Families with a garden pool want it clean without brushing and vacuuming by hand. They need a corded, four-wheeled pool cleaning robot that scrubs floor and walls, collects leaves and grit, and can be lifted out and emptied by one person. A brand sells it online at a middle price, so cost matters, though not above reliability.

It travels by parcel, fully assembled, and has to arrive whole. Returns are expensive: owners should be able to empty it and renew its scrubbing surface at home without tools. It works in chlorinated water and dries in full sun. Leaves may block it while it runs, and some owners will haul it up by its cable.

The brand's existing poolside supply stands 4 m from the water, beside the middle of a long side.

| Need | Target or limit |
|---|---|
| Yearly volume | 10,000 |
| Pool | up to 10 x 6 m, 2 m deep, floor and walls |
| Cleaning time | whole floor within a 2.5 h cycle |
| Filtered flow, clean filter | at least 12 m³/h |
| Debris room | at least 3 litres |
| Supply | 28 V DC |
| Continuous power at the robot | at most 165 W |
| Protection of electrical parts | IP68 |
| Lifting, still full of water | 200 N by hand, or 200 N by the cable |
| Mass, drained, without cable | at most 8.5 kg |
| Space in the carton, without cable | 500 x 500 x 400 mm |
| Finger safety | a 12 mm test finger cannot touch the pump's moving parts |
| Emptying and scrubber change | no tools |

# The design

**What the pool and the parcel ask**

Three cases size the robot: climbing a wall under water, being lifted full with 200 N, and running with blocked filters. X runs along the axles, y fore and aft, z up from the pool floor.

**1. Flood the hull and keep one small dry block.** A sealed hull of this size would displace at least 14 litres. It would need at least 14 kg to sink, against a limit of 8.5 kg. So the tub floods, and only motors, their first gears, clutch and board sit in a dry case of 268 x 76 x 83 mm, with a turret on its cover for the top of the pump motor.

**2. Pump in the middle, a filter over each axle.** With one filter in front and the pump over the rear axle, the jet would press only the rear wheels down. A central pump loads all four. Each filter holds about 276 x 71 x 142 mm = 2.8 litres, less its inlet. Its twenty panes of 47 x 50 mm give both filters about 940 cm² of mesh. Two staggered nozzles, each 100 mm wide, cover a 198 mm strip of floor. Check flaps keep the dirt in when the pump stops. Blocked filters let the pump draw the top down, by an estimated 7 kPa. The lids then bear on ribs on the tub's brim, and the deck's hinge hooks on the dry block.

**3. The jet holds the robot on the wall.** A 62.5 mm propeller of 55 mm pitch turns at 2,800 rpm. Without slip it would move 27 m³/h; I plan on 20. Through the 65 mm duct that is 1.7 m/s, and 5.6 kg/s x 1.7 m/s gives 9 N of thrust. I estimate 5 N of weight in water, so the tyres need a friction coefficient of 5/9 = 0.56, before any help from suction. The motor is rated at 0.28 N m; I estimate a need of 0.25.

**4. One drive motor and a clutch.** Two gearmotors would steer more freely. But between pump motor and end wall there are 100 mm, and a second motor with its shaft takes 94 mm, exactly where the control board hangs. Instead the cross shaft is split. A solenoid slides a toothed dog 6 mm, out of the drive and onto a fixed rib. The right wheels lock and the left ones swing the robot round them. At 0.26 m/s over a 403 mm track this is 0.65 rad/s without slip; I plan on 0.5. The price is a stop before each turn and some scrubbing of the tyres. Dog and hub have six teeth of 22°, which leaves 60 - 44 = 16° of play for the dog to drop in.

**5. Gears that run in water.** The gearmotor gives 0.8 N m at 156 rpm. A dry pair (15:25) and a wet train (18:56) bring the wheels to 30 rpm. With 166 mm wheels that is 0.26 m/s. Total wheel torque is 0.8 x 5.19 = 4.15 N m, or 50 N at the treads before losses, well above the 5 N of weight.
- The wet gears are unfilled acetal, module 2 and 10.5 mm wide. If one jammed wheel took the motor's whole peak, 2 N m x 5.19 = 10.4 N m, its gears would carry 10.4 / 0.056 = 185 N, or about 28 MPa at the pinion's teeth; a jammed brush puts about 32 MPa on its own 14-tooth pinion. Acetal, which yields near 65 MPa, bears that for short times.
- Each pinion drives two idlers on opposite sides, so their tooth forces largely cancel on the overhung shaft.
- A third idler on the left turns the brush at 120 rpm. Its fins move at 1.4 times travel speed and so wipe the floor.

**6. Keep water out at few places.**
- The case closes on a 4 mm O-ring in a 3 mm groove. The cover lands on the flange, so the squeeze is nominally 25 %. Eighteen screws hold it.
- Only three shafts leave the block, each through a twin-lip seal.
- The pump motor is screwed to a stainless cap, which carries its heat into the water.
- To keep the block low, the pump motor's can ends only 1 mm above the cross shaft.

**7. A handle that also floats.** Foam in two pods high on the handle keeps the robot upright in water; the other hollows outside the dry block flood through vents and seams. Lifting puts 100 N on each pivot. At mid-grip the moment is 100 N x 170 mm = 17 N m, which gives about 11 MPa in the hollow ASA section; ASA yields near 45 MPa. Four screws tie the deck to the tub at 50 N each. The handle folds 72° either way, which decides the carton's height.

**8. Cable and leads.** The far corner needs 4 + 7.8 + 2 = 13.8 m, so the floating cable is 16 m long. Its 1.5 mm² cores have 2 x 16 x 0.0175 / 1.5 = 0.37 ohm; with contacts I allow 0.43, which leaves 24.8 V at 7.5 A. A ribbed clamp on the block takes its pull before it reaches the plug; a rubber sleeve guides it out of the deck. Inside, keyed plugs connect pump, drive and solenoid. The solenoid's leads hang in a loop, so they reach the board while the cover is off.

**How each family is made**

- Tub, deck, lids, handle, rims and side shells: injection-moulded ASA, which stands sun. Walls are mostly 2.4 mm, with draft.
- Block, propeller, guard and cable clamp: moulded PP with 30 % glass. Bearing seats are bored afterwards.
- Plastic gears, clutch dog and handle pins: moulded acetal. Brush core: sawn PVC profile. Floats: moulded foam.
- Windows: moulded polycarbonate. Filters: polypropylene moulded round polyester mesh.
- Tyres, brush sleeves and strain relief: moulded EPDM. Flaps are die-cut.
- Cross shafts and pump cap: turned 316 stainless. Stub axles, 40,000 a year, are cold-headed.
- Motor bracket: stamped aluminium. Motor pinion: sintered stainless steel.
- Bought: motors, solenoid, bearings, seals, O-rings, plugs, cable and screws.

**Order of assembly**

1. Fit bushes, gear, clutch, shafts, solenoid, bearings and seals into the case.
2. Hang pump motor, gearmotor and board on the cover; plug in the leads.
3. Plug in the solenoid and close the block, with the cable anchor under two of its screws. Leak-test it, then add propeller and guard.
4. Fit axles, flaps and nozzles to the tub; screw the block in from below.
5. Add brush, pinions, idlers, side shells, wheels, the lids' catches and the filters.
6. Build handle, outlet cover and lids onto the deck.
7. Thread the cable through the deck, plug it in and clamp it. Screw the deck down and button the strain relief into it.

For service, the lids click open and the filters lift out; a thumb tab drops each filter's base. Brush sleeves are slit and peel off in place.

**Check against the brief**

- Volume of 10,000: the processes suit it. Not costed; tools and parts must be priced before release.
- Pool size: cable reach met, 16 m against 13.8 m. Wall climbing is to be tested.
- Floor within 2.5 h: 60 m² / (0.198 m x 0.26 m/s) is about 20 minutes a pass, before turns and overlap. Real coverage is to be tested.
- Filtered flow: to be tested. About a quarter of the 20 m³/h enters by seams and vents, which leaves 15.
- Debris room: met, about 5.4 litres gross against 3.
- Blocked by leaves: both motors have thermal cut-outs. The stress in lids and deck at 7 kPa is still to be worked out.
- Chlorine and sun: ASA stands the sun, but chlorine attacks acetal. The wet gears must be aged in pool water, and change material if they crack.
- Supply of 28 V: met; the board pulses each load down to 24 V.
- Power: met in continuous running. Rated currents of 4.6 + 1 + 0.7 A at 24 V make 151 W, which leaves 14 W of the 165 W for the board's losses. At the current limits it briefly draws 180 W.
- IP68: to be tested on every block.
- Lifting by hand or by cable: the worked loads are low. The cable puts 100 N on each anchor screw and about 89 N on each of the nearer block screws; both full paths are to be tested.
- Mass: met. I plan on 6.8 kg, and even my sum of the pieces, about 7.3 kg, stays below 8.5 kg.
- Carton: met, 440 x 446 x 350 mm with the handle folded, in 500 x 500 x 400 mm. A parcel drop is to be tested.
- Finger safety: met. The grille's gaps are about 9 mm and the guard's about 7 mm, too narrow for the 12 mm finger.
- No tools: met for the filters. The brush sleeves need none by design; changing them by hand in the tunnel is to be tested.

A weak spot I accept: turns only about the right wheels. Two more stay open. The friction margin on slippery walls is thin: weigh the robot in water, and if it slips, enlarge the floats or change the tread's rubber. Water bypasses the filters: if less than 12 m³/h passes through them, the seams must close tighter.

design.py (build123d, millimetres) builds the pieces and their assembly, and ends with product, the parts list, where each made piece names the folder of its shop programs. Its other words: bodies: what moves as one, the first standing still; joins: how the copies of a body hold; joints: a tree, each at 0 in the pose drawn; after: joints that move first; holds_by: the pair that keeps a setting, or hand, or load; stops: copies that meet at the end of a range; couples: gears, screws, belts and cables; followers: pushed along until they touch; rolls: how it runs on the floor; cables: drawn only; order: each copy with the way it comes from, and how far; show: about six seconds of the product at work; comes_out: pulls right out; along: threaded on before the wire is fixed; pushed: stays until it is moved on; limbs: a latch, tab or flap that bends as part of its piece; yearly: how many are made in a year; spec: the ratings, loads, sizes and flows of such a product; drives: what moves each axis. Part 1 of 4:

FILE: design.py
"""X runs along the axles, the front faces -Y."""
from functools import cache
from math import acos, atan2, cos, degrees, pi, radians, sin, sqrt, tan

from build123d import *


# Mouldings
WALL, THIN, RIB = 2.4, 2.0, 1.6
DRAFT = 0.7
SEAM, PLAY = 0.4, 0.3
UP, DOWN, RIGHT, LEFT, BACK, FRONT = (0, 0, 1), (0, 0, -1), (1, 0, 0), (-1, 0, 0), (0, 1, 0), (0, -1, 0)
HALF_TURN = Rot(0, 0, 180)
BOTH_WAYS = (Location(), HALF_TURN)

# Thread-forming screws: thread, length, pilot hole, clearance hole, boss
SMALL, MEDIUM, LARGE, HANDLE_SCREW = (2.9, 9.5, 2.3, 3.3, 6.4), (3.5, 9.5, 2.8, 3.9, 7.4), (4.2, 13, 3.4, 4.6, 8.4), (4.8, 19, 3.9, 5.2, 10)
LONG = (LARGE[0], 16, *LARGE[2:])
THREAD, LENGTH, PILOT, CLEAR, BOSS = range(5)

# Brim: its outline, and the sagging levels of underside, seam and ledge at y = 0
BRIM_X, BRIM_Y, BRIM_CORNER, BRIM_R = 207, 184, (192, 165.5), 62
BRIM_Z, SEAM_Z, LEDGE_Z = 168, 177, 202.5
SEAM_SAG_R, LEDGE_SAG_R = 1200, 1100
BRIM_LEAN, BRIM_EDGE_R, BUMPER_W = 8, 9, 18
BUMPER_END = ((105, 182), (94, 208))
BUMPER_BOSSES = ((95, -165.5), (186, -112))
BUMPER_VENT, BUMPER_VENT_SIZE = (136, -163), (10, 3)
DECK_SCREW, DECK_WELL_D, DECK_WELL_Z = (189, 36), 9.4, 198.5

# Dome, spine, outlet
CROWN_Z, CROWN_RX, CROWN_RY = 247, 1400, 405
DOME_X, DOME_CORNER, DOME_EDGE_R, DOME_FOOT_R = 171, (157, 180), 5, 3
SPINE_Y, LID_NOTCH = 40.6, (200, 68)
SPINE_RIB_H = 22
OUTLET_X, OUTLET_SCREW_X, OUTLET_TAB_R, OUTLET_WELL_Z = 68, -70, 10, 241.5
DUCT_D = 65
SKIRT_R, SKIRT_Z = (35.2, 37), 230  # the skirt under the grille laps over the pump guard
SPOKES, SPOKE_W, SPOKE_Z, GRILLE_RING_R, GRILLE_HUB_D = 12, 2.2, 239, 22, 12
CABLE_X = 77
RELIEF_TOP, RELIEF_FLANGE_R, RELIEF_STEP_R, RELIEF_R, RELIEF_NECK_R = 298, 22, 15.5, (12, 8.8), 12  # the neck's hole passes the cable's plug
CABLE_D, RELIEF_GRIP_D = 9, 8.7  # the cable's foamed jacket floats it
RELIEF_SLOTS, RELIEF_SLOT_Z, RELIEF_PITCH, RELIEF_SLOT_H, RELIEF_SLOT_W, RELIEF_SLOT_Y = 5, 258, 8.4, 4, 13, 5

# Lid, window and hinge
WINDOW_T, WINDOW_LAP = 2.2, 7
WINDOW_REAR, WINDOW_FRONT = ((157, -56), -45.5), ((151, -143), -153)
WINDOW_SCREW_Y, WINDOW_SCREW_Z = -57, 241
WINDOW_BOSS, WINDOW_WELL_T = (120, -137), 1.3
CUP_H, SKIRT_H = 8, 11
HINGE_X, HINGE_Y, HINGE_Z, HINGE_EAR_W, HINGE_EAR_R, LID_OPENS = 50, -50, 237.5, 6, 3.2, 110
PIN_D, HINGE_PIN_L, CROSS_PIN_L = 3, 24, 18  # ISO 8742 centre-grooved pins
LATCH_W, LATCH_ROOT_Z, LATCH_END_Z, LATCH_Z, CATCH_W, CATCH_Y, CATCH_RAMP = 28, 211, 186.5, 190, 11, -165.1, 25
HINGE_HOOK, HINGE_HOOK_T, HINGE_NECK, RAIL_RIB = 10.3, 11.5, 13, (4.4, 11)
LID_SEAT_Z, LID_REST, LID_REST_W, KEEPER_SEAT_W = LEDGE_Z - WALL - 0.1, (174, -68), 8, 116

# Tub: half sizes at TUB_REF_Z
TUB_X, TUB_Y, TUB_CORNER_Y, TUB_R, TUB_REF_Z, TUB_DRAFT = 164, 160, 154, 28, 100, 1
FLOOR_Z, BILGE_R, BILGE_Y = 25, 50, 111
PANEL_X, PANEL_ROOT_X, PANEL_R, PANEL_KNEE, PANEL_CHIN_Z = 73, 85, 62, (173, 118), 155
PANEL_KNEE_R, PANEL_ROOT_R, PANEL_EDGE_R = 60, 12, 2.5
GRIP_X, GRIP_Y, GRIP_Z, GRIP_WALL_Z = 62, -161.5, 165, 203
KEEPER_SCREW, SPRUE_D = (80, -171, 193), 8
TUNNEL_Y, TUNNEL_Z, TUNNEL_X = 34, 61, 160
PAD_X = 165.4  # face of the pads that carry axles and bushes
BLOCK_FOOT, TUNNEL_VENT_X, TUNNEL_VENT_D = (100, 21), 140, 4
AXLE_PAD_D, AXLE_RIB_Y, TALL_RIB, TALL_RIB_DRAFT = 30, 14, 1.4, 0.5
DRAIN_AT, DRAIN_SIZE, DRAIN_SCREW_Y, DRAIN_SCREW_PITCH = (60, 64), (36, 14), 48, 28
FLAP_T, FLAP_R, FLAP_HOLE_D, FLAP_PILOT_L = 1.5, 3, 4, 8.7
NOZZLE_AT, NOZZLE_SIZE, NOZZLE_Z, NOZZLE_H, NOZZLE_TRAVEL = (-49, -103), (100, 26), 13, 36, 10
COLLAR_Z, CLAMP_PITCH, CLAMP_Z, CLAMP_L, CLAMP_GROOVE = 17, 62, 18, 9, 1.2
CLAMP_XS, CLAMP_Y = [NOZZLE_AT[0] + side * CLAMP_PITCH / 2 for side in (-1, 1)], NOZZLE_AT[1] - NOZZLE_SIZE[1] / 2

# Side shell: x and radius of its cones about the axles; y and z of the web between them
CONE = ((74, 61.5), (100, 64.5), (130, 69), (150, 72.5), (164, 73.8))
SHELL_X, SHELL_RING_X, SHELL_RING_R = 179, 186, 74.2
SHELL_WEB = ((24, 7), (27, 37), (45, 60), (100, 150), (70, 169))
SHELL_UNDER_Y, SHELL_GATE = 126, (48, 72, 128)

# Wheels: z runs outward from the inner edge of the tread
WHEEL_R, WHEEL_Y, WHEEL_X, TREAD_W, TYRE_W = 83, 108, 188, 27, 32
TREAD_RIBS, TREAD_DEPTH, RIM_R, RIM_RING_R, CAP_R = 60, 1.7, 78.7, 69, 63
CAP_Z, CAP_DISH, CAP_CROWN_Z, CAP_TABS, CAP_TAB_W = 27.5, (47.5, 20.5), 29, 3, 16
CAP_TAB_ANGLE, CAP_NOTCH, CAP_NOTCH_ANGLE = -43, (2, 7), 11
CAP_BARB, CAP_RAMP, TAB_SLIT = 0.7, 22, 1.2
TYRE_LIP, TYRE_LUGS, TYRE_LUG = 2.5, 12, (8, 4)
RIM_WEB_Z, HUB_D, HUB_Z, WHEEL_BOLT_R = 12.5, 18, 16, 28
AXLE_D, AXLE_HEX, AXLE_COLLAR, AXLE_TAIL, AXLE_L, AXLE_THREAD = 12, 17, 3.5, 18, 45, 8
AXLE_PITCH, AXLE_NECK, AXLE_WASHER_T, AXLE_NUT_X = 1.25, 3, 2, 161
CLIP_D, CLIP_T, CLIP_GROOVE, THRUST_T = 10, 1.2, 1.25, 2.5  # DIN 6799 clip, M12 washer

# Gear train
MODULE, PINION_TEETH, WHEEL_TEETH, GEAR_X, GEAR_W = 2, 18, 56, 167.5, 10.5
DRY_MODULE, MOTOR_TEETH, SHAFT_TEETH, DRY_GEAR_X, DRY_GEAR_W = 1.5, 15, 25, -116, 12
CENTRES = MODULE * PINION_TEETH
BRUSH_TEETH, BRUSH_IDLER_TEETH = 14, 20  # the fins sweep at 1.4 times the speed over the floor
BRUSH_Z, FIN_R = 29, 30.5
BRUSH_IDLER_Z = BRUSH_Z + MODULE * (BRUSH_TEETH + BRUSH_IDLER_TEETH) / 2
SHAFT_Z = BRUSH_IDLER_Z + MODULE * (BRUSH_IDLER_TEETH + PINION_TEETH) / 2
MOTOR_Z = SHAFT_Z + DRY_MODULE * (MOTOR_TEETH + SHAFT_TEETH) / 2
IDLERS = ((-CENTRES, SHAFT_Z), (CENTRES, SHAFT_Z), (0, BRUSH_IDLER_Z))
POST_D, POST_SLEEVE_D, PINION_HUB_D, PINION_WEB, PINION_HOLE_D, PINION_PLAY = 12, 14, 14, 2.5, 15.5, 0.03
BUSH_D, BUSH_BARB, BUSH_FLANGE = 17, 0.4, 1.2
SHAFT_D, JOURNAL_D, SHAFT_END_X, CROSS_PIN_X, PINNED_HUB_D = 12, 10, 159.5, -111, 18
TRACK_D, SQUARE_D, SQUARE, SQUARE_L = 9.9, 9, 6.5, 12  # the bearing passes the seal's track, and the seal's lip the square, without touching
MOTOR_SHAFT_D, FLAT = 8, 3
END_THREAD, END_THREAD_L, END_PITCH, END_DRILL_L = 4, 10, 0.7, 13
CORE_W, CORE_R, CORE_BORE, SPIGOT_L, SLEEVES, SLEEVE_L, FINS = 18, 4, 9, 20, 4, 74, 8
DOVETAIL, SLEEVE_SLIT = (4.8, 6.4, 2.5), 1.2  # neck, floor and depth of the groove that holds a sleeve's two lips
CORE_X = SLEEVES * SLEEVE_L / 2

# Steering clutch. Its solenoid slides the dog out of the hub and onto a rib of the case.
CLUTCH_X, CLUTCH_PIN_X, CLUTCH_STROKE, CLUTCH_GAP = 85, 75, 6, 0.3
DOG_TEETH, DOG_TOOTH_ANGLE, DOG_TOOTH_R, DOG_TOOTH_H, DOG_D, DOG_T, DOG_HUB_D, DOG_HUB_L = 6, 22, (9, 13), 3, 36, 3, 14, 12
DOG_X = CLUTCH_X + DOG_TOOTH_H + CLUTCH_GAP + DOG_T / 2
BULKHEAD_XS, BULKHEAD_T, SHAFT_BUSH = (65, 107), 3.4, (12, 5, 18, 1)  # ISO 3547 flanged bush: outside, length, flange, its thickness
SOLENOID_X, SOLENOID_Y, SOLENOID_SIZE, SOLENOID_HOLE, SOLENOID_FOOT_T, ROD_D = 54, -23, (36, 20, 22), (22, 7), 1.5, 5
SHIFTER_D, SHIFTER_NECK_D, SHIFTER_L = 18, 8, 8
LOOP_AT, LOOP_R = (18, -32.5, 92), 6  # the bight of the solenoid's leads

# Motor block
CASE_X, CASE_Y, CASE_R, CASE_Z, COVER_Z, CASE_FLANGE, FLANGE_T = 134, 38, 12, 77, 160, 13.5, 3
GASKET_D, GASKET_OUT, GROOVE_W, GROOVE_H = 4, 1.8, 5.2, 3  # 50 Shore A, squeezed 25 %
CASE_SCREW_OUT, CASE_SCREW_XS, CASE_SCREW_Y = 8.5, [k * CABLE_X / 2 for k in range(-3, 4)], 22
CASE_SCREWS = [(x, side * y) for x, y in (*((x, CASE_Y + CASE_SCREW_OUT) for x in CASE_SCREW_XS), *((end * (CASE_X + CASE_SCREW_OUT), CASE_SCREW_Y) for end in (-1, 1))) for side in (-1, 1)]
BEARING_D, BEARING_W, PUMP_SEAL_W = 22, 6, 7  # 6900 bearing; DIN 3760 seals 10 x 22 x 6 and 8 x 22 x 7
SEAT_D, SEAT_L = 21.95, 12.8
PUMP_D, PUMP_L, PUMP_Z, PUMP_PILOT_D, PUMP_PCD, PUMP_SHAFT_L = 63, 76, 184, 18, 45, 42
GEARMOTOR_D, GEARMOTOR_L, GEARMOTOR_X, GEARMOTOR_PILOT_D, GEARMOTOR_PCD, GEARMOTOR_SHAFT_L = 36, 76, -110.5, 20, 28, 18
TURRET_LIP, PUMP_CAP_D, PUMP_CAP_T, PUMP_SPIGOT_D, PUMP_SPIGOT_FLAT, PUMP_HOLE_D, SEAL_BOSS_D, SEAL_FLOOR = 3.5, 68, 2.5, 53, 24.5, 4.3, 26, 2.5
CAP_RING, CAP_GROOVE = (60, 2), (2.6, 1.5)  # O-ring, squeezed 25 %
GUARD_BARS, GUARD_BAR_W, GUARD_R, GUARD_RING_H, GUARD_SCREW_X, DUCT_Z, DUCT_T = 24, 2, 38.6, 5.5, 44, 210, 1.7  # 7.3 between the bars
ANCHOR_W, ANCHOR_FOOT_T, JAW_Z, JAW_H, JAW_W, JAW_T, JAW_SCREW_Y, JAW_RIBS, JAW_BITE = 14, 4, 220, 16, 32, 3, 10.5, 4, 0.6
BONDED_SEAL, COVER_RIBS = (4.5, 7, 1), (-120, -90, -64, 58, 90, 124)
DECK_REST_X, DECK_REST_Y, DECK_REST_W, DECK_REST_Z = HINGE_X + 1, CASE_Y + CASE_SCREW_OUT, 8, HINGE_Z - HINGE_HOOK - HINGE_HOOK_T - PLAY
BRACKET_T, BRACKET_W, BRACKET_UP, BRACKET_DOWN, BRACKET_FOOT, BRACKET_HOLES, BRACKET_HOLE_Y = 2, 62, COVER_Z - MOTOR_Z, 20, 70, (12, 60), 25
BRACKET_R, GEARMOTOR_HOLE_D = 3, 3.4
BOARD_X, BOARD_Z, BOARD_SIZE, BOARD_T, BOARD_HOLE, BOARD_NOTCH = 82, 138, (88, 62), 1.6, (39, 26), (14, 8)
SUPPLY_AT, PUMP_PLUG_AT, TRACTION_PLUG_AT, SOLENOID_PLUG_AT = (-5, -13), (-33, -10), (-33, 12), (-16, 25)
VH_PITCH, XH_PITCH, PH_PITCH = 3.96, 2.5, 2  # JST VH, XH and PH headers
SOCKET_AT, SOCKET_D, SOCKET_H, PLUG_H = (106, -16), 16, 15, 36
PROPELLER_D, PROPELLER_HUB_D, PROPELLER_H, BLADES, BLADE_H, BLADE_PITCH, BLADE_T = 62.5, 15, 20, 3, 14, 55, 2.4

# Filter
FILTER_Y, FILTER_Z, FILTER_SIZE, FILTER_H, FILTER_R, FILTER_DRAFT = -WHEEL_Y, 50, (282, 78), 146, 8, 1
PANES, PANE_SIZE, PANE_BAR, PANE_Z, MESH_T, MESH_LAP, MESH_R = (5, 2), (47, 50), 5, 32, 0.5, 4, 3
CHIMNEY_H, BASE_LIP_H, BASE_FLARE, BASE_PLAY, FILTER_RIB_H, FILTER_BELT_H = 22, 11, 5, 0.4, 8, 4.8
BASE_OUT = BASE_PLAY + THIN + (BASE_LIP_H - THIN) * tan(radians(BASE_FLARE))  # how far the base's lip stands round the frame
BASE_HINGE_X, BASE_HINGE, BASE_BAR_D, FORK_W, BASE_OPENS = 52, (-44.5, 16), 4, 3.5, 181
BASE_TAB_W, BASE_TAB_Z, BASE_CATCH_Z, BASE_CATCH, BASE_TAB_BENDS = 24, 44, 30, 2, 8
KEY_Y, KEY_SIZE, KEY_STOP_Z = 27.5, (9, 11, 3), 110
CRADLE_X, GUIDE_Y, GUIDE_Z, GUIDE_TOP, GUIDE_PLAY, GUIDE_FUNNEL, FILTER_LIFT, CHECK_SCREW_PITCH = 124, -54.6, 140, 168, 0.4, (17, 9), 250, 70
FILTER_GRIP_H, FILTER_SKIRT_H, FILTER_VENT_X, FILTER_VENT_D = 33, 6, 120, 2  # the shut window holds the grip down

# Handle: z runs from the pivot to the grip
PIVOT_Z, HANDLE_TILT, HANDLE_STOP = 219, 22.5, 72
FOOT_X, FOOT_R, BARB = (177, 204), 15.5, (29, 45)
ARM_ROWS = ((37, 13), (156, 17), (162, 17.5), (167, 18.7), (172, 21), (178, 24), (184, 26))  # z, half width: it flares into the pod
ARM_LEAN, ARM_KNEE = 7.8, (167, 138)
FOOT_RIBS, FOOT_RIB_R = (-17, 0, 17), (3.5, 46)  # the ribs run from the pivot's boss into the flanges of the channel
POD_SEAM_X, POD_END_X, POD_Y, POD_TOP, POD_BOTTOM, POD_KNEE_Z = 147, 78, 60, 256, 170, 194
POD_UNDERSIDE, POD_EDGE_R = ((193, 7), (110, 191, 25), (170, 158)), 5
POD_ROWS = ((0, 14, 6), (6, 7.5, 2.8), (14, 3.5, 1.3), (24, 1.5, 0.8), (35, 0.7, 0.55), (46, 0.45, 0.4), (57, 0.25, 0.25), (68, 0.05, 0.05), (79, -0.15, -0.15))  # along, narrower, lower
CAP_ROWS = ((-0.05, -0.05), (0.4, 1.5), (0.75, 6), (0.93, 12), (1.02, 19))  # share of the depth, narrower
GRIP_BOTTOM, GRIP_ROWS = 195.5, ((0, 15, 223.5), (22, 15.4, 223.9), (44, 16.2, 224.6), (62, 18.2, 226), (76, 22.4, 228.6), (86, 28, 232))
RIDGES, RIDGE_PITCH, RIDGE_R, RIDGE_H, RIDGE_L = 5, 17, 4.5, 1.8, 22
POD_VENT_Y, POD_VENT, POD_GROOVE = 42, (2, 10), 0.8
FLOAT_X, FLOAT_Y, FLOAT_NOSE, FLOAT_CHANNEL = 102, 41, (50, 32), (10, 3)  # with every hollow flooded they leave the robot about 5 N heavy in water
BOLT_Y, BOLT_Z, BOLT_D, BOLT_HEAD_X, BOLT_NUT_X, SLOT_H, SLOT_R = 49, 217, 5, 168, 108, 11.5, 2.5
NUT_FLATS, BOLT_NUT_H, PIVOT_D, PIVOT_BOSS_D, PIVOT_FLANGE_X, PIVOT_WEB = 8, 4.7, 15, 21, 163.8, 2.5


def slope(angle):
    return tan(radians(angle))


def span(x, y, z):
    """A box between the limits given along each axis."""
    (x0, x1), (y0, y1), (z0, z1) = sorted(x), sorted(y), sorted(z)
    return Solid.make_box(x1 - x0, y1 - y0, z1 - z0, Plane((x0, y0, z0)))


def peg(at, way, d, length, taper=DRAFT):
    """A round boss or hole that starts at diameter d and narrows by its draft."""
    base = Plane(at, z_dir=way)
    return Solid.make_cone(d / 2, d / 2 - length * slope(taper), length, base) if taper else Solid.make_cylinder(d / 2, length, base)


def raised(shape, plane, length, taper=DRAFT):
    """A sketch extruded from a plane, forward or back, narrowing by its draft."""
    with BuildPart() as solid:
        extrude(shape, length, dir=UP)
        if taper:
            walls = [f for f in solid.faces() if abs(f.normal_at().Z) < 0.5]
            draft(walls, Plane.XY if length > 0 else -Plane.XY, taper)
    return solid.part.moved(plane.location)


def polygon(points):
    """An outline through (a, b), or (a, b, radius) where the corner is rounded."""
    spots = [Vector(p[:2]) for p in points]
    with BuildSketch() as sketch:
        with BuildLine():
            ends = []
            for k, (spot, point) in enumerate(zip(spots, points)):
                before, after = (spots[k - 1] - spot).normalized(), (spots[(k + 1) % len(spots)] - spot).normalized()
                half, radius = radians(before.get_angle(after) / 2), point[2] if len(point) > 2 else 0
                ends.append((spot + before * radius / tan(half), spot + after * radius / tan(half)))
                if radius:
                    ThreePointArc(ends[-1][0], spot + (before + after).normalized() * (radius / sin(half) - radius), ends[-1][1])
            for k in range(len(ends)):
                Line(ends[k - 1][1], ends[k][0])
        make_face()
    return sketch.sketch


def creases(shape, hollow):
    """The edges at which a shape's faces meet at more than 45 degrees: its inside corners, or its outside ones."""
    found, outlines = [], [(face, face.edges()) for face in shape.faces()]
    for edge in shape.edges():
        normals = [face.normal_at(edge @ 0.5) for face, edges in outlines if edge in edges]
        if normals[0].get_angle(normals[-1]) > 45 and shape.is_inside(edge @ 0.5 + (normals[0] - normals[-1]) / 10) == hollow:
            found.append(edge)
    return found


def oblong(at, size, radius=0, grow=0):
    with BuildSketch() as sketch:
        with Locations(at):
            RectangleRounded(size[0] + 2 * grow, size[1] + 2 * grow, radius + grow) if radius else Rectangle(size[0] + 2 * grow, size[1] + 2 * grow)
    return sketch.sketch


def level(z):
    return Plane.XY.offset(z)


def station(x):
    """The plane across the axles at x; its own axes are y and z."""
    return Plane.YZ.offset(x)


def turned(points):
    """A profile of (r, z) revolved about Z."""
    with BuildPart() as solid:
        with BuildSketch(Plane.XZ):
            Polygon(*points, align=None)
        revolve(axis=Axis.Z)
    return solid.part


def ring(inner, outer, height):
    return turned([(inner / 2, 0), (outer / 2, 0), (outer / 2, height), (inner / 2, height)])


def mirrored(points):
    """A half outline with its image across the second axis."""
    return [*points, *((-a, *rest) for a, *rest in reversed(points) if a)]


def corners(x, y):
    return [(i * x, j * y) for i in (-1, 1) for j in (-1, 1)]


def around(radius, count, first=0):
    return [(radius * cos(a := radians(first + 360 * k / count)), radius * sin(a)) for k in range(count)]


def d_section(play):
    """A motor's shaft, with its flat toward +Y."""
    with BuildSketch() as sketch:
        Circle(MOTOR_SHAFT_D / 2 + play)
        with Locations((0, FLAT + play)):
            Rectangle(MOTOR_SHAFT_D, MOTOR_SHAFT_D, align=(Align.CENTER, Align.MIN), mode=Mode.SUBTRACT)
    return sketch.sketch


def square_section(play=0):
    """The four flats on the end of a cross shaft."""
    with BuildSketch() as sketch:
        Circle(SQUARE_D / 2 + play)
        Rectangle(SQUARE + 2 * play, SQUARE + 2 * play, mode=Mode.INTERSECT)
    return sketch.sketch


def sector(first, last, inner, outer):
    with BuildSketch() as sketch:
        with BuildLine():
            arcs = [CenterArc((0, 0), radius, first, last - first) for radius in (inner, outer)]
            for end in (0, 1):
                Line(arcs[0] @ end, arcs[1] @ end)
        make_face()
    return sketch.sketch


def toothed(module, teeth, first=90):
    """An involute gear of 20 degrees with 0.15 module of backlash to its mate; a tooth stands at the angle first."""
    pitch, pressure = module * teeth / 2, radians(20)
    base, tip, root = pitch * cos(pressure), pitch + module, pitch - 1.25 * module
    start = max(base, root)
    involute = lambda a: tan(a) - a
    half = lambda r: (pi / 2 - 0.075) * module / (2 * pitch) + involute(pressure) - involute(acos(base / max(r, base)))
    at = lambda r, k, side: (r * cos(a := radians(first) + 2 * pi * k / teeth + side * half(r)), r * sin(a))
    with BuildSketch() as sketch:
        with BuildLine():
            for k in range(teeth):
                for side in (-1, 1):
                    ThreePointArc(at(start, k, side), at(pitch, k, side), at(tip, k, side))
                    if start > root:
                        Line(at(root, k, side), at(start, k, side))
                Line(at(tip, k, -1), at(tip, k, 1))
                Line(at(root, k, 1), at(root, k + 1, -1))
        make_face()
    return sketch.sketch


# Outer forms. Each takes an inset: 0 is the skin, a wall's thickness the room inside it.

def bowed(side, end, corner, radius, inset=0):
    """A rectangle with bowed sides and round corners."""
    x, y = corner
    side_r, end_r = ((y ** 2 + (side - x) ** 2) / (2 * (side - x)) if side > x else 0), (x ** 2 + (end - y) ** 2) / (2 * (end - y))
    with BuildSketch() as sketch:
        Rectangle(2 * (side - inset + 10 * bool(side_r)), 2 * end + 60)
        for way in (1, -1):
            with Locations((0, way * (end - end_r))):
                Circle(end_r - inset, mode=Mode.INTERSECT)
            if side_r:
                with Locations(Location((way * (side - side_r), 0), 90)):
                    Circle(side_r - inset, mode=Mode.INTERSECT)
        fillet(sketch.vertices(), radius - inset)
    return sketch.sketch


def brim_plan(inset, z0, z1, taper, ref_z, longer=0):
    """The brim's outline, inset so far at ref_z, drawn up from z0 to z1."""
    shape = bowed(BRIM_X, BRIM_Y + longer, (BRIM_CORNER[0], BRIM_CORNER[1] + longer), BRIM_R, inset - (ref_z - z0) * slope(taper))
    return raised(shape, level(z0), z1 - z0, taper)


def sag(z, y, radius):
    return z + radius - sqrt(radius ** 2 - y ** 2)


@cache
def above(z, radius, rise=0):
    """All that lies above a level which sags to z at y = 0, and climbs toward the sides by the angle rise."""
    reach = 300
    with BuildPart() as room:
        with BuildSketch(Plane.XZ):
            Polygon(*mirrored([(0, z), (reach, z + reach * slope(rise)), (reach, z + 250)]) if rise else ((-reach, z), (reach, z), (reach, z + 250), (-reach, z + 250)), align=None)
        revolve(axis=Axis((0, 0, z + radius), RIGHT), revolution_arc=40)
    return room.part.rotate(Axis((0, 0, z + radius), RIGHT), -20)


def crown_z(x, y):
    return CROWN_Z - x ** 2 / (2 * CROWN_RX) - y ** 2 / (2 * CROWN_RY)


@cache
def crown(inset):
    """All that lies under the doubly curved top of the deck."""
    reach = 215
    fall = lambda k, radius: (1 if k else -1) * reach ** 2 / (2 * (radius - inset))
    poles = [[(i * reach, j * reach, CROWN_Z - inset - fall(i, CROWN_RX) - fall(j, CROWN_RY)) for j in (-1, 0, 1)] for i in (-1, 0, 1)]
    return Solid.extrude(Face.make_bezier_surface(poles), (0, 0, -150))


@cache
def top_form(inset):
    """Brim and dome of deck, lids and bumpers as one."""
    foot = SEAM_Z - 20
    with BuildPart() as dome:
        add(raised(bowed(DOME_X, DOME_CORNER[1] + 5, DOME_CORNER, 15, inset - (LEDGE_Z - foot) * slope(BRIM_LEAN)), level(foot), CROWN_Z + 5 - foot, BRIM_LEAN))
        add(crown(inset), mode=Mode.INTERSECT)
        fillet(dome.faces().sort_by(Axis.Z)[-1].edges(), DOME_EDGE_R - inset)
        add(brim_plan(BUMPER_W - 3 + inset, foot, CROWN_Z + 5, 0, 0), mode=Mode.INTERSECT)
    with BuildPart() as form:
        add(brim_plan(inset, foot, CROWN_Z, BRIM_LEAN, SEAM_Z, longer=(sag(0, BRIM_Y, SEAM_SAG_R)) * slope(BRIM_LEAN)))
        add(above(LEDGE_Z - inset, LEDGE_SAG_R), mode=Mode.SUBTRACT)
        fillet(form.faces().filter_by(GeomType.CYLINDER).edges(), BRIM_EDGE_R - inset)
        add(dome.part)
        fillet(creases(form.part, hollow=True), DOME_FOOT_R + inset)
    return form.part


def tub_x(z):
    return TUB_X + (z - TUB_REF_Z) * slope(TUB_DRAFT)


def tub_plan(inset, top, bottom):
    return raised(bowed(TUB_X, TUB_Y, (TUB_X, TUB_CORNER_Y), TUB_R, inset - (top - TUB_REF_Z) * slope(TUB_DRAFT)), level(top), bottom - top, TUB_DRAFT)


@cache
def hull_form(inset):
    """The tub without its brim: bowed walls, round bilges and the panel at each end."""
    top, floor, radius = GRIP_WALL_Z + 10, FLOOR_Z + inset, BILGE_R - inset
    with BuildPart() as panel:
        with BuildSketch(Plane.YZ) as profile:
            nose = WHEEL_Y + PANEL_R - inset
            with BuildLine():
                keel = (WHEEL_Y, WHEEL_R - PANEL_R + inset)
                RadiusArc(keel, (nose, WHEEL_R), inset - PANEL_R)
                Polyline((nose, WHEEL_R), (PANEL_KNEE[0] - inset, PANEL_KNEE[1]), (BRIM_Y + 2 - inset, PANEL_CHIN_Z + 8), (BRIM_Y + 2 - inset, top), (WHEEL_Y, top), keel)
            make_face()
            fillet(profile.vertices().sort_by_distance(PANEL_KNEE)[0], PANEL_KNEE_R + inset)
        extrude(amount=PANEL_ROOT_X + 20, both=True)
        flanks = [(PANEL_X - 2 - inset, BRIM_Y + 5), (PANEL_X + 1 - inset, TUB_Y + 2 - inset, PANEL_ROOT_R + inset), (PANEL_ROOT_X - inset, TUB_Y - 2 - inset), (PANEL_ROOT_X - inset, BILGE_Y + 5)]
        add(raised(polygon(mirrored(flanks)), level(top), -top), mode=Mode.INTERSECT)
        split(bisect_by=level(floor))
    with BuildPart() as form:
        with BuildSketch(Plane.YZ):
            with BuildLine():
                bilge = RadiusArc((BILGE_Y, floor), (BILGE_Y + radius, floor + radius), -radius)
                Polyline(bilge @ 1, (BRIM_Y, top), (0, top))
                Line((0, floor), bilge @ 0)
                mirror(about=Plane.YZ)
            make_face()
        extrude(amount=BRIM_X, both=True)
        add(tub_plan(inset, top, 0), mode=Mode.INTERSECT)
        add([panel.part.moved(way) for way in BOTH_WAYS])
    return form.part


@cache
def tub_form(inset):
    with BuildPart() as form:
        add(above(BRIM_Z + inset, SEAM_SAG_R, DRAFT))
        add(hull_form(inset))
        add(brim_plan(inset, 0, GRIP_WALL_Z + 5, -TUB_DRAFT, SEAM_Z + 8), mode=Mode.INTERSECT)
    return form.part


@cache
def cone_form(inset):
    """The side shell's two cones about the axles."""
    rows = [(x, r - inset) for x, r in CONE]
    ring, end = (SHELL_X + WALL / 2, SHELL_RING_R - inset), (SHELL_RING_X + inset, SHELL_RING_R - inset + (0.1 if inset else -0.1))
    rows[0] = (rows[0][0] - inset, rows[0][1])
    with BuildPart() as cone:
        with BuildSketch():
            with BuildLine():
                Spline(*rows, ring)
                Polyline(ring, end, (end[0], 0), (rows[0][0], 0), rows[0])
            make_face()
        revolve(axis=Axis.X)
    return [cone.part.moved(Location((0, way * WHEEL_Y, WHEEL_R), (90 + 90 * way, 0, 0))) for way in (-1, 1)]


def pod_section(plane, inset, narrower, lower):
    """The shield-shaped section of a float pod, drawn in toward its ends."""
    wide, high = 1 - narrower / POD_Y, 1 - lower / (POD_TOP - BOLT_Z)
    top, bottom, side = POD_TOP - lower - inset, POD_BOTTOM + inset - 2 + lower / 20, POD_Y * wide - inset
    knee = (side, POD_KNEE_Z + inset / 2 + lower / 4, 38 * high - inset)
    return plane * polygon(mirrored([(0, bottom - 1), (17 * wide - inset / 3, bottom), knee, (side, top - 1, 24 - lower / 6 - inset), (0, top)]))


@cache
def bar_form(inset):
    """Half of the handle bar: grip and the inner cup of one pod."""
    (low, corner), knee, tail = POD_UNDERSIDE
    end = POD_END_X + inset
    outline = polygon([(end, POD_TOP + 10), (end, low + inset, corner - inset), (knee[0] - inset / 3, knee[1] + inset, knee[2] + inset), (tail[0], tail[1] + 1.15 * inset), (tail[0], POD_TOP + 10)])
    with BuildPart() as pod:
        loft([pod_section(station(POD_END_X - 2 + along + inset * narrower / 2 / POD_ROWS[0][1]), inset, narrower, lower) for along, narrower, lower in POD_ROWS])
        with BuildPart(mode=Mode.INTERSECT):
            add([raised(outline, Plane.XZ, way * (POD_Y + 10)) for way in (1, -1)])
        lofted = pod.faces().filter_by(GeomType.BSPLINE)
        fillet([edge for face in pod.faces() if face not in lofted and face.center().X < POD_SEAM_X for edge in face.edges() if edge in lofted.edges()], POD_EDGE_R - inset)
    with BuildPart() as form:
        for x, half, top in GRIP_ROWS:
            bottom = GRIP_BOTTOM - x * slope(1) + inset
            add(station(x) * polygon(mirrored([(0, bottom), (half - inset, bottom + 0.4, 3 - inset), (half - inset, top - inset - 0.3, 11 - inset), (0, top - inset)])))
        loft()
        add(pod.part)
        split(bisect_by=station(POD_SEAM_X + inset), keep=Keep.BOTTOM)
    return form.part


def arm_x(z):
    """The outer face of a handle arm, which leans inward above the foot."""
    return FOOT_X[1] - (z - BARB[1]) * slope(ARM_LEAN)


@cache
def arm_edge():
    """All that lies inboard of the arm's open edge."""
    with BuildPart() as room:
        with BuildSketch(Plane.XZ):
            with BuildLine():
                edge = Polyline((POD_SEAM_X, POD_BOTTOM), (POD_SEAM_X, POD_TOP + 60), (50, POD_TOP + 60), (50, -80), (FOOT_X[0], -80), (FOOT_X[0], BARB[1] + 12), ARM_KNEE)
                TangentArc(ARM_KNEE, (POD_SEAM_X, POD_BOTTOM), tangent=edge % 1)
            make_face()
        extrude(amount=POD_Y + 60, both=True)
    return room.part


@cache
def arm_form(inset):
    """A handle arm: arrow-shaped foot, channel and the outer cap of the pod."""
    with BuildPart() as foot:
        with BuildSketch() as arrow:
            radius = FOOT_R - inset
            flank = degrees(atan2(BARB[0] + 1 - FOOT_R, BARB[1]))
            touch = (radius * cos(radians(flank)), -radius * sin(radians(flank)))
            barb = (touch[0] + (BARB[1] - inset - touch[1]) * slope(flank), BARB[1] - inset)
            with BuildLine():
                ThreePointArc(touch, (0, -radius), (-touch[0], touch[1]))
                Polyline(touch, barb, (-barb[0], barb[1]), (-touch[0], touch[1]))
            make_face()
            fillet(arrow.vertices().group_by(Axis.Y)[-1], 4.5 - inset)
        add(raised(arrow.sketch, station(FOOT_X[0] - 2), FOOT_X[1] - FOOT_X[0] + 2 - inset, 2))
        fillet(foot.faces().sort_by(Axis.X)[-1].edges(), 3 - inset)
    with BuildPart() as channel:
        for rows in (ARM_ROWS[:2], ARM_ROWS[1:]):
            for z, half in rows:
                face, depth = arm_x(z) + 0.3 - inset, 50
                with BuildSketch(level(z)) as row:
                    Polygon((face, inset + 3 - half), (face, half - 3 - inset), (face - depth, half + 2.5 - inset), (face - depth, inset - half - 2.5), align=None)
                    fillet(row.vertices().group_by(Axis.X)[-1], 5 - inset)
            loft()
    lean = [(arm_x(z) - inset, z) for z in (BARB[1] - 20, POD_TOP + 20)]
    outboard = raised(polygon([*lean, (250, lean[1][1]), (250, lean[0][1])]), Plane.XZ.offset(-80), 160, 0)
    with BuildPart() as form:
        depth = arm_x(BOLT_Z) - POD_SEAM_X - inset
        places = [Pos(POD_SEAM_X + part * depth, 0, BOLT_Z) * Rot(0, -part * ARM_LEAN, 0) * Pos(0, 0, -BOLT_Z) for part, narrower in CAP_ROWS]
        loft([pod_section(Plane(place * Plane.YZ.location), inset, narrower, 0.8 * narrower) for place, (part, narrower) in zip(places, CAP_ROWS)])
        add(outboard, mode=Mode.SUBTRACT)
        fillet(form.faces().sort_by(Axis.X)[-1].edges(), POD_EDGE_R + 1 - inset)
        add([channel.part, foot.part])
        add(outboard, mode=Mode.SUBTRACT)
    return form.part


# The tub and what is fixed to it

def tunnel(grow=0):
    """The brush's tunnel across the floor."""
    with BuildPart() as room:
        add(raised(oblong((0, 0), (2 * TUNNEL_X + 20 * grow, 2 * TUNNEL_Y), 0, grow + 0.3), level(0), TUNNEL_Z + grow))
        fillet(room.edges().filter_by(Axis.X).group_by(Axis.Z)[-1], 5 + grow)
    return room.part


def grip_recess(grow=0):
    """The finger recess under the front bumper."""
    outline = polygon(mirrored([(GRIP_X + grow, GRIP_Z - grow, 3 + grow), (GRIP_X + grow + 0.8, GRIP_WALL_Z + 10)]))
    return raised(outline, Plane.XZ.offset(BRIM_Y + 4), -GRIP_Y - BRIM_Y - 4 - grow, 2)


def sprue_cone(out=0):
    """The dimple in the tunnel's roof where the sprue is drilled off."""
    return turned([(0, TUNNEL_Z - 1 + 2 * bool(out)), (SPRUE_D / 2 + out, TUNNEL_Z - 1 + 2 * bool(out)), (SPRUE_D / 2 + out, TUNNEL_Z + out), (0, TUNNEL_Z + out + (SPRUE_D / 2 + out) * slope(31))])


def nozzle_way(grow, top):
    """A nozzle's outside, grown so much, from the ground up to top."""
    return raised(oblong(NOZZLE_AT, NOZZLE_SIZE, 5, grow + NOZZLE_Z * slope(0.6)), level(0), top, 0.6)


def side_holes():
    """What pierces the right wall of the tub. The pinion's hub passes clear: its shaft runs in the motor block alone."""
    inner = TUNNEL_X - 2
    return [peg((inner, y, z), RIGHT, d, 10, 0) for y, z, d in ((-WHEEL_Y, WHEEL_R, AXLE_THREAD + 0.4), (WHEEL_Y, WHEEL_R, AXLE_THREAD + 0.4), (0, BRUSH_Z, BUSH_D), (0, SHAFT_Z, PINION_HOLE_D))]


def clamp_holes():
    return [peg((x, CLAMP_Y - CLAMP_L - 1, CLAMP_Z), BACK, LARGE[PILOT], CLAMP_L + 2, 0) for x in CLAMP_XS]


def clamp_lug(x):
    """A boss for a clamp screw, on the nozzle's collar and webbed to the floor."""
    web = raised(oblong((x, (CLAMP_Z + FLOOR_Z + 2.2) / 2), (WALL, FLOOR_Z + 2.2 - CLAMP_Z)), Plane.XZ.offset(-CLAMP_Y), CLAMP_L)
    return web + peg((x, CLAMP_Y, CLAMP_Z), FRONT, LARGE[BOSS] + 0.2, CLAMP_L)


def tall_rib(at, size, top):
    """A rib from the floor up to top; size is its plan there."""
    return raised(oblong(at, size), level(top), FLOOR_Z - top, -TALL_RIB_DRAFT)


def filter_well():
    """The room that the front filter's guides leave: close up to GUIDE_Z, a funnel above."""
    rows = ((FILTER_Z, -(BASE_LIP_H - 1) * slope(BASE_FLARE)), (FILTER_Z + BASE_LIP_H, 0), (GUIDE_Z, (GUIDE_Z - FILTER_Z) * slope(TALL_RIB_DRAFT)))
    along, across = (polygon(mirrored([(size / 2 + BASE_OUT + GUIDE_PLAY + out, z) for z, out in (*rows, (GUIDE_TOP + 1, funnel))])) for size, funnel in zip(FILTER_SIZE, GUIDE_FUNNEL))
    with BuildPart() as well:
        add(raised(along, Plane.XZ, BRIM_Y, 0))
        add(raised(across, Plane(Pos(0, FILTER_Y, 0) * station(-BRIM_X).location), 2 * BRIM_X, 0), mode=Mode.INTERSECT)
    return well.part


def filter_guides():
    """The ribs round the front filter. Those on the side walls also carry the stub axles' moment to floor and brim."""
    with BuildPart() as ribs:
        for side in (-1, 1):
            add([tall_rib((side * CRADLE_X, FILTER_Y + way * 37), (TALL_RIB, 2 * (GUIDE_Y - FILTER_Y - 37) + TALL_RIB), GUIDE_TOP) for way in (-1, 1)])
            add(tall_rib((side * (CRADLE_X + TUB_X) / 2, GUIDE_Y), (TUB_X - CRADLE_X, TALL_RIB), GUIDE_TOP))
            add([tall_rib((side * (FILTER_SIZE[0] / 2 + 14), -WHEEL_Y + way * AXLE_RIB_Y), (22, TALL_RIB), GUIDE_TOP) for way in (-1, 1)])
        add(tall_rib((-FILTER_SIZE[0] / 2 - 15, FILTER_Y - KEY_Y), (20, THIN), KEY_STOP_Z))  # a filter that is turned round lands on it with its key
        add(filter_well(), mode=Mode.SUBTRACT)
        add(hull_form(WALL / 2), mode=Mode.INTERSECT)
    return ribs.part


def lid_rest(x, y):
    """A cross of ribs on the brim, on which a rear corner of the lid bears when the pump draws it down."""
    cross = oblong((x, y), (LID_REST_W, TALL_RIB)) + oblong((x, y), (TALL_RIB, LID_REST_W))
    with BuildPart() as rest:
        add(raised(cross, level(LID_SEAT_Z + WALL), BRIM_Z - LID_SEAT_Z, -TALL_RIB_DRAFT))
        add(above(BRIM_Z + WALL / 2, SEAM_SAG_R, DRAFT), mode=Mode.INTERSECT)
        add(above(LID_SEAT_Z, LEDGE_SAG_R), mode=Mode.SUBTRACT)
    return rest.part


def idler_post(y, z):
    """A seat without draft, onto which a steel sleeve is pressed."""
    with BuildPart() as post:
        add([peg((tub_x(z) - 1, y, z), RIGHT, POST_D + 6, PAD_X - tub_x(z) + 1), peg((PAD_X, y, z), RIGHT, POST_D + 0.08, SHELL_X - PAD_X, 0)])
        chamfer(post.edges().sort_by(Axis.X)[-1], 0.5)
        add(peg((SHELL_X + 0.1, y, z), LEFT, LARGE[PILOT], SHELL_X - TUB_X + 0.5, 0.5), mode=Mode.SUBTRACT)
    return post.part


DRAIN_SCREWS = [(side * DRAIN_AT[0] + k * DRAIN_SCREW_PITCH / 2, -DRAIN_SCREW_Y) for side in (-1, 1) for k in (-1, 1)]


def make_tub():
    with BuildPart() as inside:
        add(tub_form(WALL))
        add(tunnel(WALL), mode=Mode.SUBTRACT)
    added = [filter_guides(), nozzle_way(PLAY + WALL, FILTER_Z) & span((-TUB_X, TUB_X), (-TUB_Y, 0), (FLOOR_Z + 1, FILTER_Z + 1))]
    added += [raised(oblong(NOZZLE_AT, NOZZLE_SIZE, 5, PLAY + THIN), level(COLLAR_Z), FLOOR_Z + 1 - COLLAR_Z, -DRAFT)]
    added += [clamp_lug(x) for x in CLAMP_XS]
    added += [peg((TUB_X - 1.5, y, WHEEL_R), RIGHT, AXLE_PAD_D, PAD_X - TUB_X + 1.5) for y in (-WHEEL_Y, WHEEL_Y)]
    added += [peg((AXLE_NUT_X + 1.5, y, WHEEL_R), LEFT, 2 * AXLE_RIB_Y - 1, 1.5) for y in (-WHEEL_Y, WHEEL_Y)]
    added += [peg((PAD_X, 0, BRUSH_Z), LEFT, BUSH_D + 2 * WALL, PAD_X - TUNNEL_X - 0.4, -DRAFT), *(idler_post(y, z) for y, z in IDLERS[:2])]
    added += [peg((DECK_SCREW[0], y, DECK_WELL_Z - WALL), DOWN, LARGE[BOSS] - 0.4, DECK_WELL_Z - WALL - BRIM_Z - 4, -DRAFT) for y in (-DECK_SCREW[1], DECK_SCREW[1])]
    added += [peg((BLOCK_FOOT[0], y, TUNNEL_Z + 1), UP, LARGE[BOSS] + 4.4, WALL + 1.5) for y in (-BLOCK_FOOT[1], BLOCK_FOOT[1])]
    added += [peg((x, y, FLOOR_Z + 1), UP, MEDIUM[BOSS], FLAP_PILOT_L + 1) for x, y in DRAIN_SCREWS]
    added += [lid_rest(way * LID_REST[0], LID_REST[1]) for way in (-1, 1)]
    removed = [grip_recess(), nozzle_way(PLAY, FILTER_Z + 1), *clamp_holes(), *side_holes()]
    removed += [peg((TUNNEL_VENT_X, 0, TUNNEL_Z - 1), UP, TUNNEL_VENT_D, WALL + 2, 0)]  # air leaves the tunnel as the robot sinks
    removed += [peg((DECK_SCREW[0], y, DECK_WELL_Z), DOWN, LARGE[PILOT], DECK_WELL_Z - BRIM_Z - 6, 0.5) for y in (-DECK_SCREW[1], DECK_SCREW[1])]
    for y in (-BLOCK_FOOT[1], BLOCK_FOOT[1]):
        removed += [peg((BLOCK_FOOT[0], y, TUNNEL_Z - 1), UP, LARGE[CLEAR], WALL + 2, 0), peg((BLOCK_FOOT[0], y, TUNNEL_Z + WALL), UP, LARGE[BOSS] + 0.2, 4, -5)]
    removed += [raised(oblong((way * DRAIN_AT[0], -DRAIN_AT[1]), DRAIN_SIZE, 4), level(FLOOR_Z - 1), WALL + 2, 0) for way in (-1, 1)]
    removed += [peg((x, y, FLOOR_Z), UP, MEDIUM[PILOT], FLAP_PILOT_L, 0.5) for x, y in DRAIN_SCREWS]
    x, y, z = KEEPER_SCREW
    added += [peg((way * x, y, z), DOWN, MEDIUM[BOSS], z - sag(BRIM_Z, y, SEAM_SAG_R) - WALL, -DRAFT) for way in (-1, 1)]
    removed += [peg((way * x, y, z), DOWN, MEDIUM[PILOT], MEDIUM[LENGTH] - THIN + 0.8, 0.5) for way in (-1, 1)]
    with BuildPart() as tub:
        add(tub_form(0))
        walls = tub_plan(-WALL, GRIP_WALL_Z + 10, 0)
        fillet([edge for edge in creases(tub.part, hollow=False) if (edge @ 0.5).Z < GRIP_WALL_Z and not walls.is_inside(edge @ 0.5)], PANEL_EDGE_R)  # brim and panels
        add([above(SEAM_Z, SEAM_SAG_R), inside.part, tunnel()], mode=Mode.SUBTRACT)
        add([sprue_cone(THIN), idler_post(*IDLERS[2]).moved(HALF_TURN), *(feature.moved(way) for way in BOTH_WAYS for feature in added)])
        add([sprue_cone(), *(feature.moved(way) for way in BOTH_WAYS for feature in removed)], mode=Mode.SUBTRACT)
    return tub.part

def make_keeper():
    """The back of the finger recess, which carries the lid's catch; a piece of its own."""
    x, y, z = KEEPER_SCREW
    with BuildPart() as keeper:
        add(grip_recess(WALL))
        add(brim_plan(WALL + 0.2, 0, GRIP_WALL_Z + 12, -TUB_DRAFT, SEAM_Z + 8), mode=Mode.INTERSECT)
        add(raised(polygon([(-BRIM_Y - 1, SEAM_Z + 10.7), (7.5 - BRIM_Y, SEAM_Z + 11), (7.5 - BRIM_Y, GRIP_WALL_Z), (GRIP_Y + 5, GRIP_WALL_Z - 0.3), (GRIP_Y + 5, CROWN_Z), (-BRIM_Y - 1, CROWN_Z)]), station(-PANEL_X), 2 * PANEL_X, 0), mode=Mode.SUBTRACT)
        add(raised(oblong((0, z + THIN / 2), (2 * x + 11, THIN + 0.12)), Plane.XZ.offset(4.5 - y), -9))  # the ears
        with BuildSketch(level(z - 1)):
            with Locations((-x, y + 5), (x, y + 5)):
                SlotCenterToCenter(10, MEDIUM[CLEAR], rotation=90)
        extrude(amount=THIN + 2, mode=Mode.SUBTRACT)
        add(grip_recess(), mode=Mode.SUBTRACT)
        seat = raised(oblong((0, GRIP_WALL_Z + 4), (KEEPER_SEAT_W, 12)), Plane.XZ.offset(-GRIP_Y), -WALL)
        add(seat - above(LID_SEAT_Z, LEDGE_SAG_R))  # the lid bears on it, and it shuts the recess off from the pump
        tip, reach = LATCH_Z + 1.1, GRIP_Y + 1 - CATCH_Y  # ramps on both sides: the lid clicks shut, and a lift of 12 to 25 N opens it
        add(raised(polygon([(GRIP_Y + 1, tip - reach * slope(CATCH_RAMP)), (CATCH_Y, tip), (CATCH_Y, tip + 0.9), (GRIP_Y + 1, tip + 6.7)]), station(-CATCH_W / 2), CATCH_W, 0))
    return keeper.part


def shell_web(inset):
    """The part of a side shell between the wheels, which covers the idlers."""
    points = [(y - inset, z - inset * (k > 2) - 10 * bool(inset) * (k == 0)) for k, (y, z) in enumerate(SHELL_WEB)]
    return raised(polygon(mirrored(points)), station(SHELL_X + WALL * (not inset)), TUB_X - 4 - SHELL_X, -DRAFT if inset else DRAFT)


def shell_cuts(grow=0):
    """Where a side shell gives way: to the idlers that reach the wheel gears, to the floor and to the tub."""
    half, low, high = SHELL_GATE
    return [raised(oblong((0, (low + high) / 2), (2 * half + 24, high - low), 0, grow), station(SHELL_X + grow), -30, -DRAFT),
            raised(oblong((0, 0), (2 * SHELL_UNDER_Y, 2 * WHEEL_R), 0, grow), station(PAD_X + grow), -TUB_X, -DRAFT), hull_form(-PLAY - grow)]


def make_side_shell():
    with BuildPart() as shell:
        add(shell_web(0))
        add(shell_web(WALL), mode=Mode.SUBTRACT)
        add(cone_form(0))
        add(cone_form(WALL), mode=Mode.SUBTRACT)
        for cut in shell_cuts():
            add(cut, mode=Mode.SUBTRACT)
        add(raised(oblong((0, SHAFT_Z), (2 * SHELL_GATE[0] - 2, 24), 5), station(SHELL_X), WALL, 0))
        for y, z in IDLERS[:2]:
            add([peg((SHELL_X - 1, y, z), RIGHT, LARGE[CLEAR], WALL + 2, 0), peg((SHELL_X + WALL, y, z), RIGHT, 11, 6, -2)], mode=Mode.SUBTRACT)
    return shell.part


def make_nozzle():
    with BuildPart() as nozzle:
        add(nozzle_way(0, NOZZLE_Z + NOZZLE_H))
        add(nozzle_way(-WALL, FILTER_Z), mode=Mode.SUBTRACT)
        split(bisect_by=level(NOZZLE_Z))
        chamfer(nozzle.faces().sort_by(Axis.Z)[-1].outer_wire().edges(), 0.8)
        add(nozzle_grooves(), mode=Mode.SUBTRACT)
    return nozzle.part


def nozzle_grooves(out=2):
    """The points of the two clamp screws run in these grooves, whose ends stop the nozzle level."""
    with BuildSketch() as slot:
        SlotCenterToCenter(NOZZLE_TRAVEL, CLAMP_GROOVE + 1, rotation=90)
    return [raised(slot.sketch, Plane(Pos(x, CLAMP_Y + CLAMP_GROOVE, CLAMP_Z + NOZZLE_TRAVEL / 2) * Plane.XZ.location), CLAMP_GROOVE + out, 0) for x in CLAMP_XS]


def flap(length, width, pitch):
    """A rubber flap that bends about its two screws, which lie on the X axis."""
    with BuildPart() as sheet:
        with BuildSketch():
            with Locations((0, 5.5 - width / 2)):
                RectangleRounded(length, width, FLAP_R)
            with Locations((-pitch / 2, 0), (pitch / 2, 0)):
                Circle(FLAP_HOLE_D / 2, mode=Mode.SUBTRACT)
        extrude(amount=FLAP_T)
    return sheet.part


def make_drain_flap():
    return flap(DRAIN_SIZE[0] + 10, DRAIN_AT[1] - DRAIN_SCREW_Y + DRAIN_SIZE[1] / 2 + 10, DRAIN_SCREW_PITCH)


# Deck, outlet, lids

def lid_room(for_deck):
    """The front lid's place in the deck; the seam round it opens downward by the draft of both pieces."""
    gap, taper = (0, -0.55) if for_deck else (SEAM, 0.55)
    outline = polygon(mirrored([(DOME_X, -SPINE_Y - gap), (LID_NOTCH[0], -LID_NOTCH[1] - 1.4 * gap), (LID_NOTCH[0], -BRIM_Y - 10)]))
    with BuildPart() as room:
        add(raised(outline, level(CROWN_Z + 1), SEAM_Z - CROWN_Z, taper))
        add(brim_plan(BUMPER_W + gap, SEAM_Z, CROWN_Z + 2, -taper, LEDGE_Z + 10), mode=Mode.INTERSECT)
    return room.part


def bumper_room(gap=0):
    """All that lies in front of the slanted ends of the front bumper."""
    (y0, z0), (y1, z1) = BUMPER_END
    at = lambda z: (-y0 - gap + (y0 - y1) * (z - z0) / (z1 - z0), z)
    return raised(polygon([at(SEAM_Z - 15), at(CROWN_Z + 3), (-300, CROWN_Z + 3), (-300, SEAM_Z - 15)]), station(-300), 600, 0)


def top_shell():
    with BuildPart() as shell:
        add(top_form(0))
        add(above(SEAM_Z, SEAM_SAG_R), mode=Mode.INTERSECT)
        add(top_form(WALL), mode=Mode.SUBTRACT)
    return shell.part


def layer(plan, top, bottom):
    """What lies within plan between two depths under the crown."""
    with BuildPart() as sheet:
        add(plan if isinstance(plan, (Part, Solid)) else raised(plan, level(LEDGE_Z - 20), CROWN_Z - LEDGE_Z + 30, 0))
        if top is not None:
            add(crown(top), mode=Mode.INTERSECT)
        add(crown(bottom), mode=Mode.SUBTRACT)
    return sheet.part


def outlet_plan(grow, half_width):
    with BuildSketch() as plan:
        Rectangle(2 * (OUTLET_X + grow), 2 * half_width)
        for x, radius in ((OUTLET_SCREW_X, OUTLET_TAB_R), (CABLE_X, RELIEF_STEP_R)):
            with Locations((x, 0)):
                Circle(radius + grow)
    return plan.sketch


def hinge_ear(x):
    """A hook that reaches from the spine under the lid's rear rail; the rail lands on its neck when the lid is open."""
    r, reach, keel = HINGE_EAR_R, -HINGE_Y - SPINE_Y, -HINGE_HOOK - HINGE_HOOK_T
    with BuildSketch() as hook:
        Polygon((-r + 0.7, 1.9), (-HINGE_NECK, 1.5 - HINGE_HOOK), (0.3 - HINGE_NECK, -HINGE_HOOK - 4), (-5, keel), (reach + 3, keel), (reach + 10, -HINGE_HOOK - 4), (reach + 10.3, 3.5), (reach + 1, 3.5), (reach + 1, -3), (reach - 0.3, -3),
                (reach - 0.4, -HINGE_HOOK), (-1.7, -HINGE_HOOK), (0.2, 0), align=None)
        Circle(r)
    with BuildPart() as ear:
        add(raised(hook.sketch, Plane(Pos(0, HINGE_Y, HINGE_Z) * station(x - HINGE_EAR_W).location), 2 * HINGE_EAR_W, 0))
        add(raised(oblong((x, HINGE_Y), (HINGE_EAR_W, 50)), level(HINGE_Z + 6), keel - 7, 0.6), mode=Mode.INTERSECT)
    return ear.part


def hinge_hole(x):
    return peg((x - HINGE_EAR_W, HINGE_Y, HINGE_Z), RIGHT, PIN_D, 2 * HINGE_EAR_W, 0)


def pivot_hole():
    return peg((PIVOT_FLANGE_X - 1, 0, PIVOT_Z), RIGHT, PIVOT_D + 0.4, 20, 0)


def make_deck():
    pocket_z = OUTLET_WELL_Z - THIN
    with BuildPart() as deck:
        add(top_shell())
        add([layer(raised(oblong((0, way * (SPINE_Y + 1)), (2 * DOME_X, 6)), level(CROWN_Z - 40), 40, -DRAFT), WALL - 0.2, SPINE_RIB_H) & top_form(WALL / 2) for way in (-1, 1)])
        add(layer(outlet_plan(WALL, SPINE_Y + 1), WALL / 2, 2 * WALL - 0.2))
        add([peg((OUTLET_SCREW_X, 0, CROWN_Z - 4.5), DOWN, 17, CROWN_Z - 4.5 - pocket_z + THIN), peg((OUTLET_SCREW_X, 0, pocket_z - 1), DOWN, MEDIUM[BOSS], 9)])
        add([room.moved(way) for way in BOTH_WAYS for room in (lid_room(True), bumper_room())], mode=Mode.SUBTRACT)
        add(layer(outlet_plan(0.2, SPINE_Y + 5), None, WALL + 0.05), mode=Mode.SUBTRACT)
        add([peg((0, 0, CROWN_Z - 20), UP, 2 * SKIRT_R[1] + 0.8, 25, 0), peg((CABLE_X, 0, CROWN_Z - 20), UP, 2 * RELIEF_NECK_R - 0.4, 25, 0),
             peg((OUTLET_SCREW_X, 0, pocket_z), UP, 13, 10, -DRAFT), peg((OUTLET_SCREW_X, 0, pocket_z + 1), DOWN, MEDIUM[PILOT], 9.5, 0.5)], mode=Mode.SUBTRACT)
        add([layer(raised(oblong((x, 0), (WALL, 2 * SPINE_Y - 10)), level(CROWN_Z - 20), 20, -DRAFT), 2 * WALL - 0.6, 2 * WALL + HINGE_HOOK_T) for x in (-HINGE_X, HINGE_X)])  # ribs tie the two lids' hooks
        for way in BOTH_WAYS:
            add([hinge_ear(x).moved(way) for x in (-HINGE_X, HINGE_X)])
            add(peg((DOME_X - 4.5, 0, PIVOT_Z), RIGHT, PIVOT_BOSS_D, FOOT_X[0] - DOME_X + 4).moved(way))
            add([pivot_hole().moved(way), *(hinge_hole(x).moved(way) for x in (-HINGE_X, HINGE_X))], mode=Mode.SUBTRACT)
        seat = DECK_WELL_Z - WALL
        add([peg((x, y, LEDGE_Z - 0.6), DOWN, DECK_WELL_D + 2 * THIN, LEDGE_Z - seat + 1) for x, y in corners(*DECK_SCREW)])
        for x, y in corners(*DECK_SCREW):
            add([peg((x, y, DECK_WELL_Z), UP, DECK_WELL_D, 10, -DRAFT), peg((x, y, seat), DOWN, LARGE[BOSS], 3, -8), peg((x, y, seat - 1), UP, LARGE[CLEAR], WALL + 2, 0)], mode=Mode.SUBTRACT)
    return deck.part


def make_outlet_cover():
    with BuildPart() as waterway:
        add(peg((0, 0, SPOKE_Z - 1), UP, DUCT_D - 0.4, CROWN_Z - SPOKE_Z + 1.3))
        spoke = raised(oblong((DUCT_D / 4 + 2.5, 0), (DUCT_D / 2 - 3, SPOKE_W)), level(CROWN_Z + 0.5), SPOKE_Z - CROWN_Z - 0.5, 1)  # the pump's guide vanes
        add([peg((0, 0, CROWN_Z + 1), DOWN, GRILLE_HUB_D, CROWN_Z + 1.5 - SPOKE_Z), *(spoke.rotate(Axis.Z, 360 * k / SPOKES) for k in range(SPOKES))], mode=Mode.SUBTRACT)
        add(turned([(GRILLE_RING_R - 0.9, SPOKE_Z + 2), (GRILLE_RING_R + 0.9, SPOKE_Z + 2), (GRILLE_RING_R + SPOKE_W / 2, CROWN_Z + 1), (GRILLE_RING_R - SPOKE_W / 2, CROWN_Z + 1)]), mode=Mode.SUBTRACT)
    with BuildPart() as cover:
        add(layer(outlet_plan(0, SPINE_Y), 0, WALL - 0.1))
        inner, outer = SKIRT_R
        add(turned([(0, SPOKE_Z), (inner - 1.5, SPOKE_Z), (inner - 1.4, CROWN_Z - WALL), (inner - 0.2, CROWN_Z - WALL), (inner, SKIRT_Z + 1.5), (outer - 0.9, SKIRT_Z), (outer - 0.3, SKIRT_Z), (outer, CROWN_Z), (0, CROWN_Z)]) & crown(WALL / 2))
        add(peg((OUTLET_SCREW_X, 0, OUTLET_WELL_Z - THIN), UP, 12.4, THIN + WALL, -DRAFT))
        add(waterway.part, mode=Mode.SUBTRACT)
        add([peg((OUTLET_SCREW_X, 0, OUTLET_WELL_Z), UP, 8.4, 10, -DRAFT), peg((OUTLET_SCREW_X, 0, OUTLET_WELL_Z - 4), UP, MEDIUM[CLEAR], 5, 0),
             peg((CABLE_X, 0, CROWN_Z - 20), UP, 2 * RELIEF_NECK_R - 0.4, 25, 0), peg((0, 0, SPOKE_Z - 1), UP, GRILLE_HUB_D - 3.6, CROWN_Z - SPOKE_Z - 1)], mode=Mode.SUBTRACT)
    return cover.part


def relief_bore():
    """From the mouth down: a funnel, the land that grips the cable, and the hollow that lets the neck fold into the deck."""
    return [(RELIEF_R[1] - THIN, RELIEF_TOP), (CABLE_D / 2 + 1.25, CROWN_Z + 6), (RELIEF_GRIP_D / 2, CROWN_Z + 3), (RELIEF_GRIP_D / 2, CROWN_Z - 1), (RELIEF_NECK_R - 4.5, CROWN_Z - 3)]
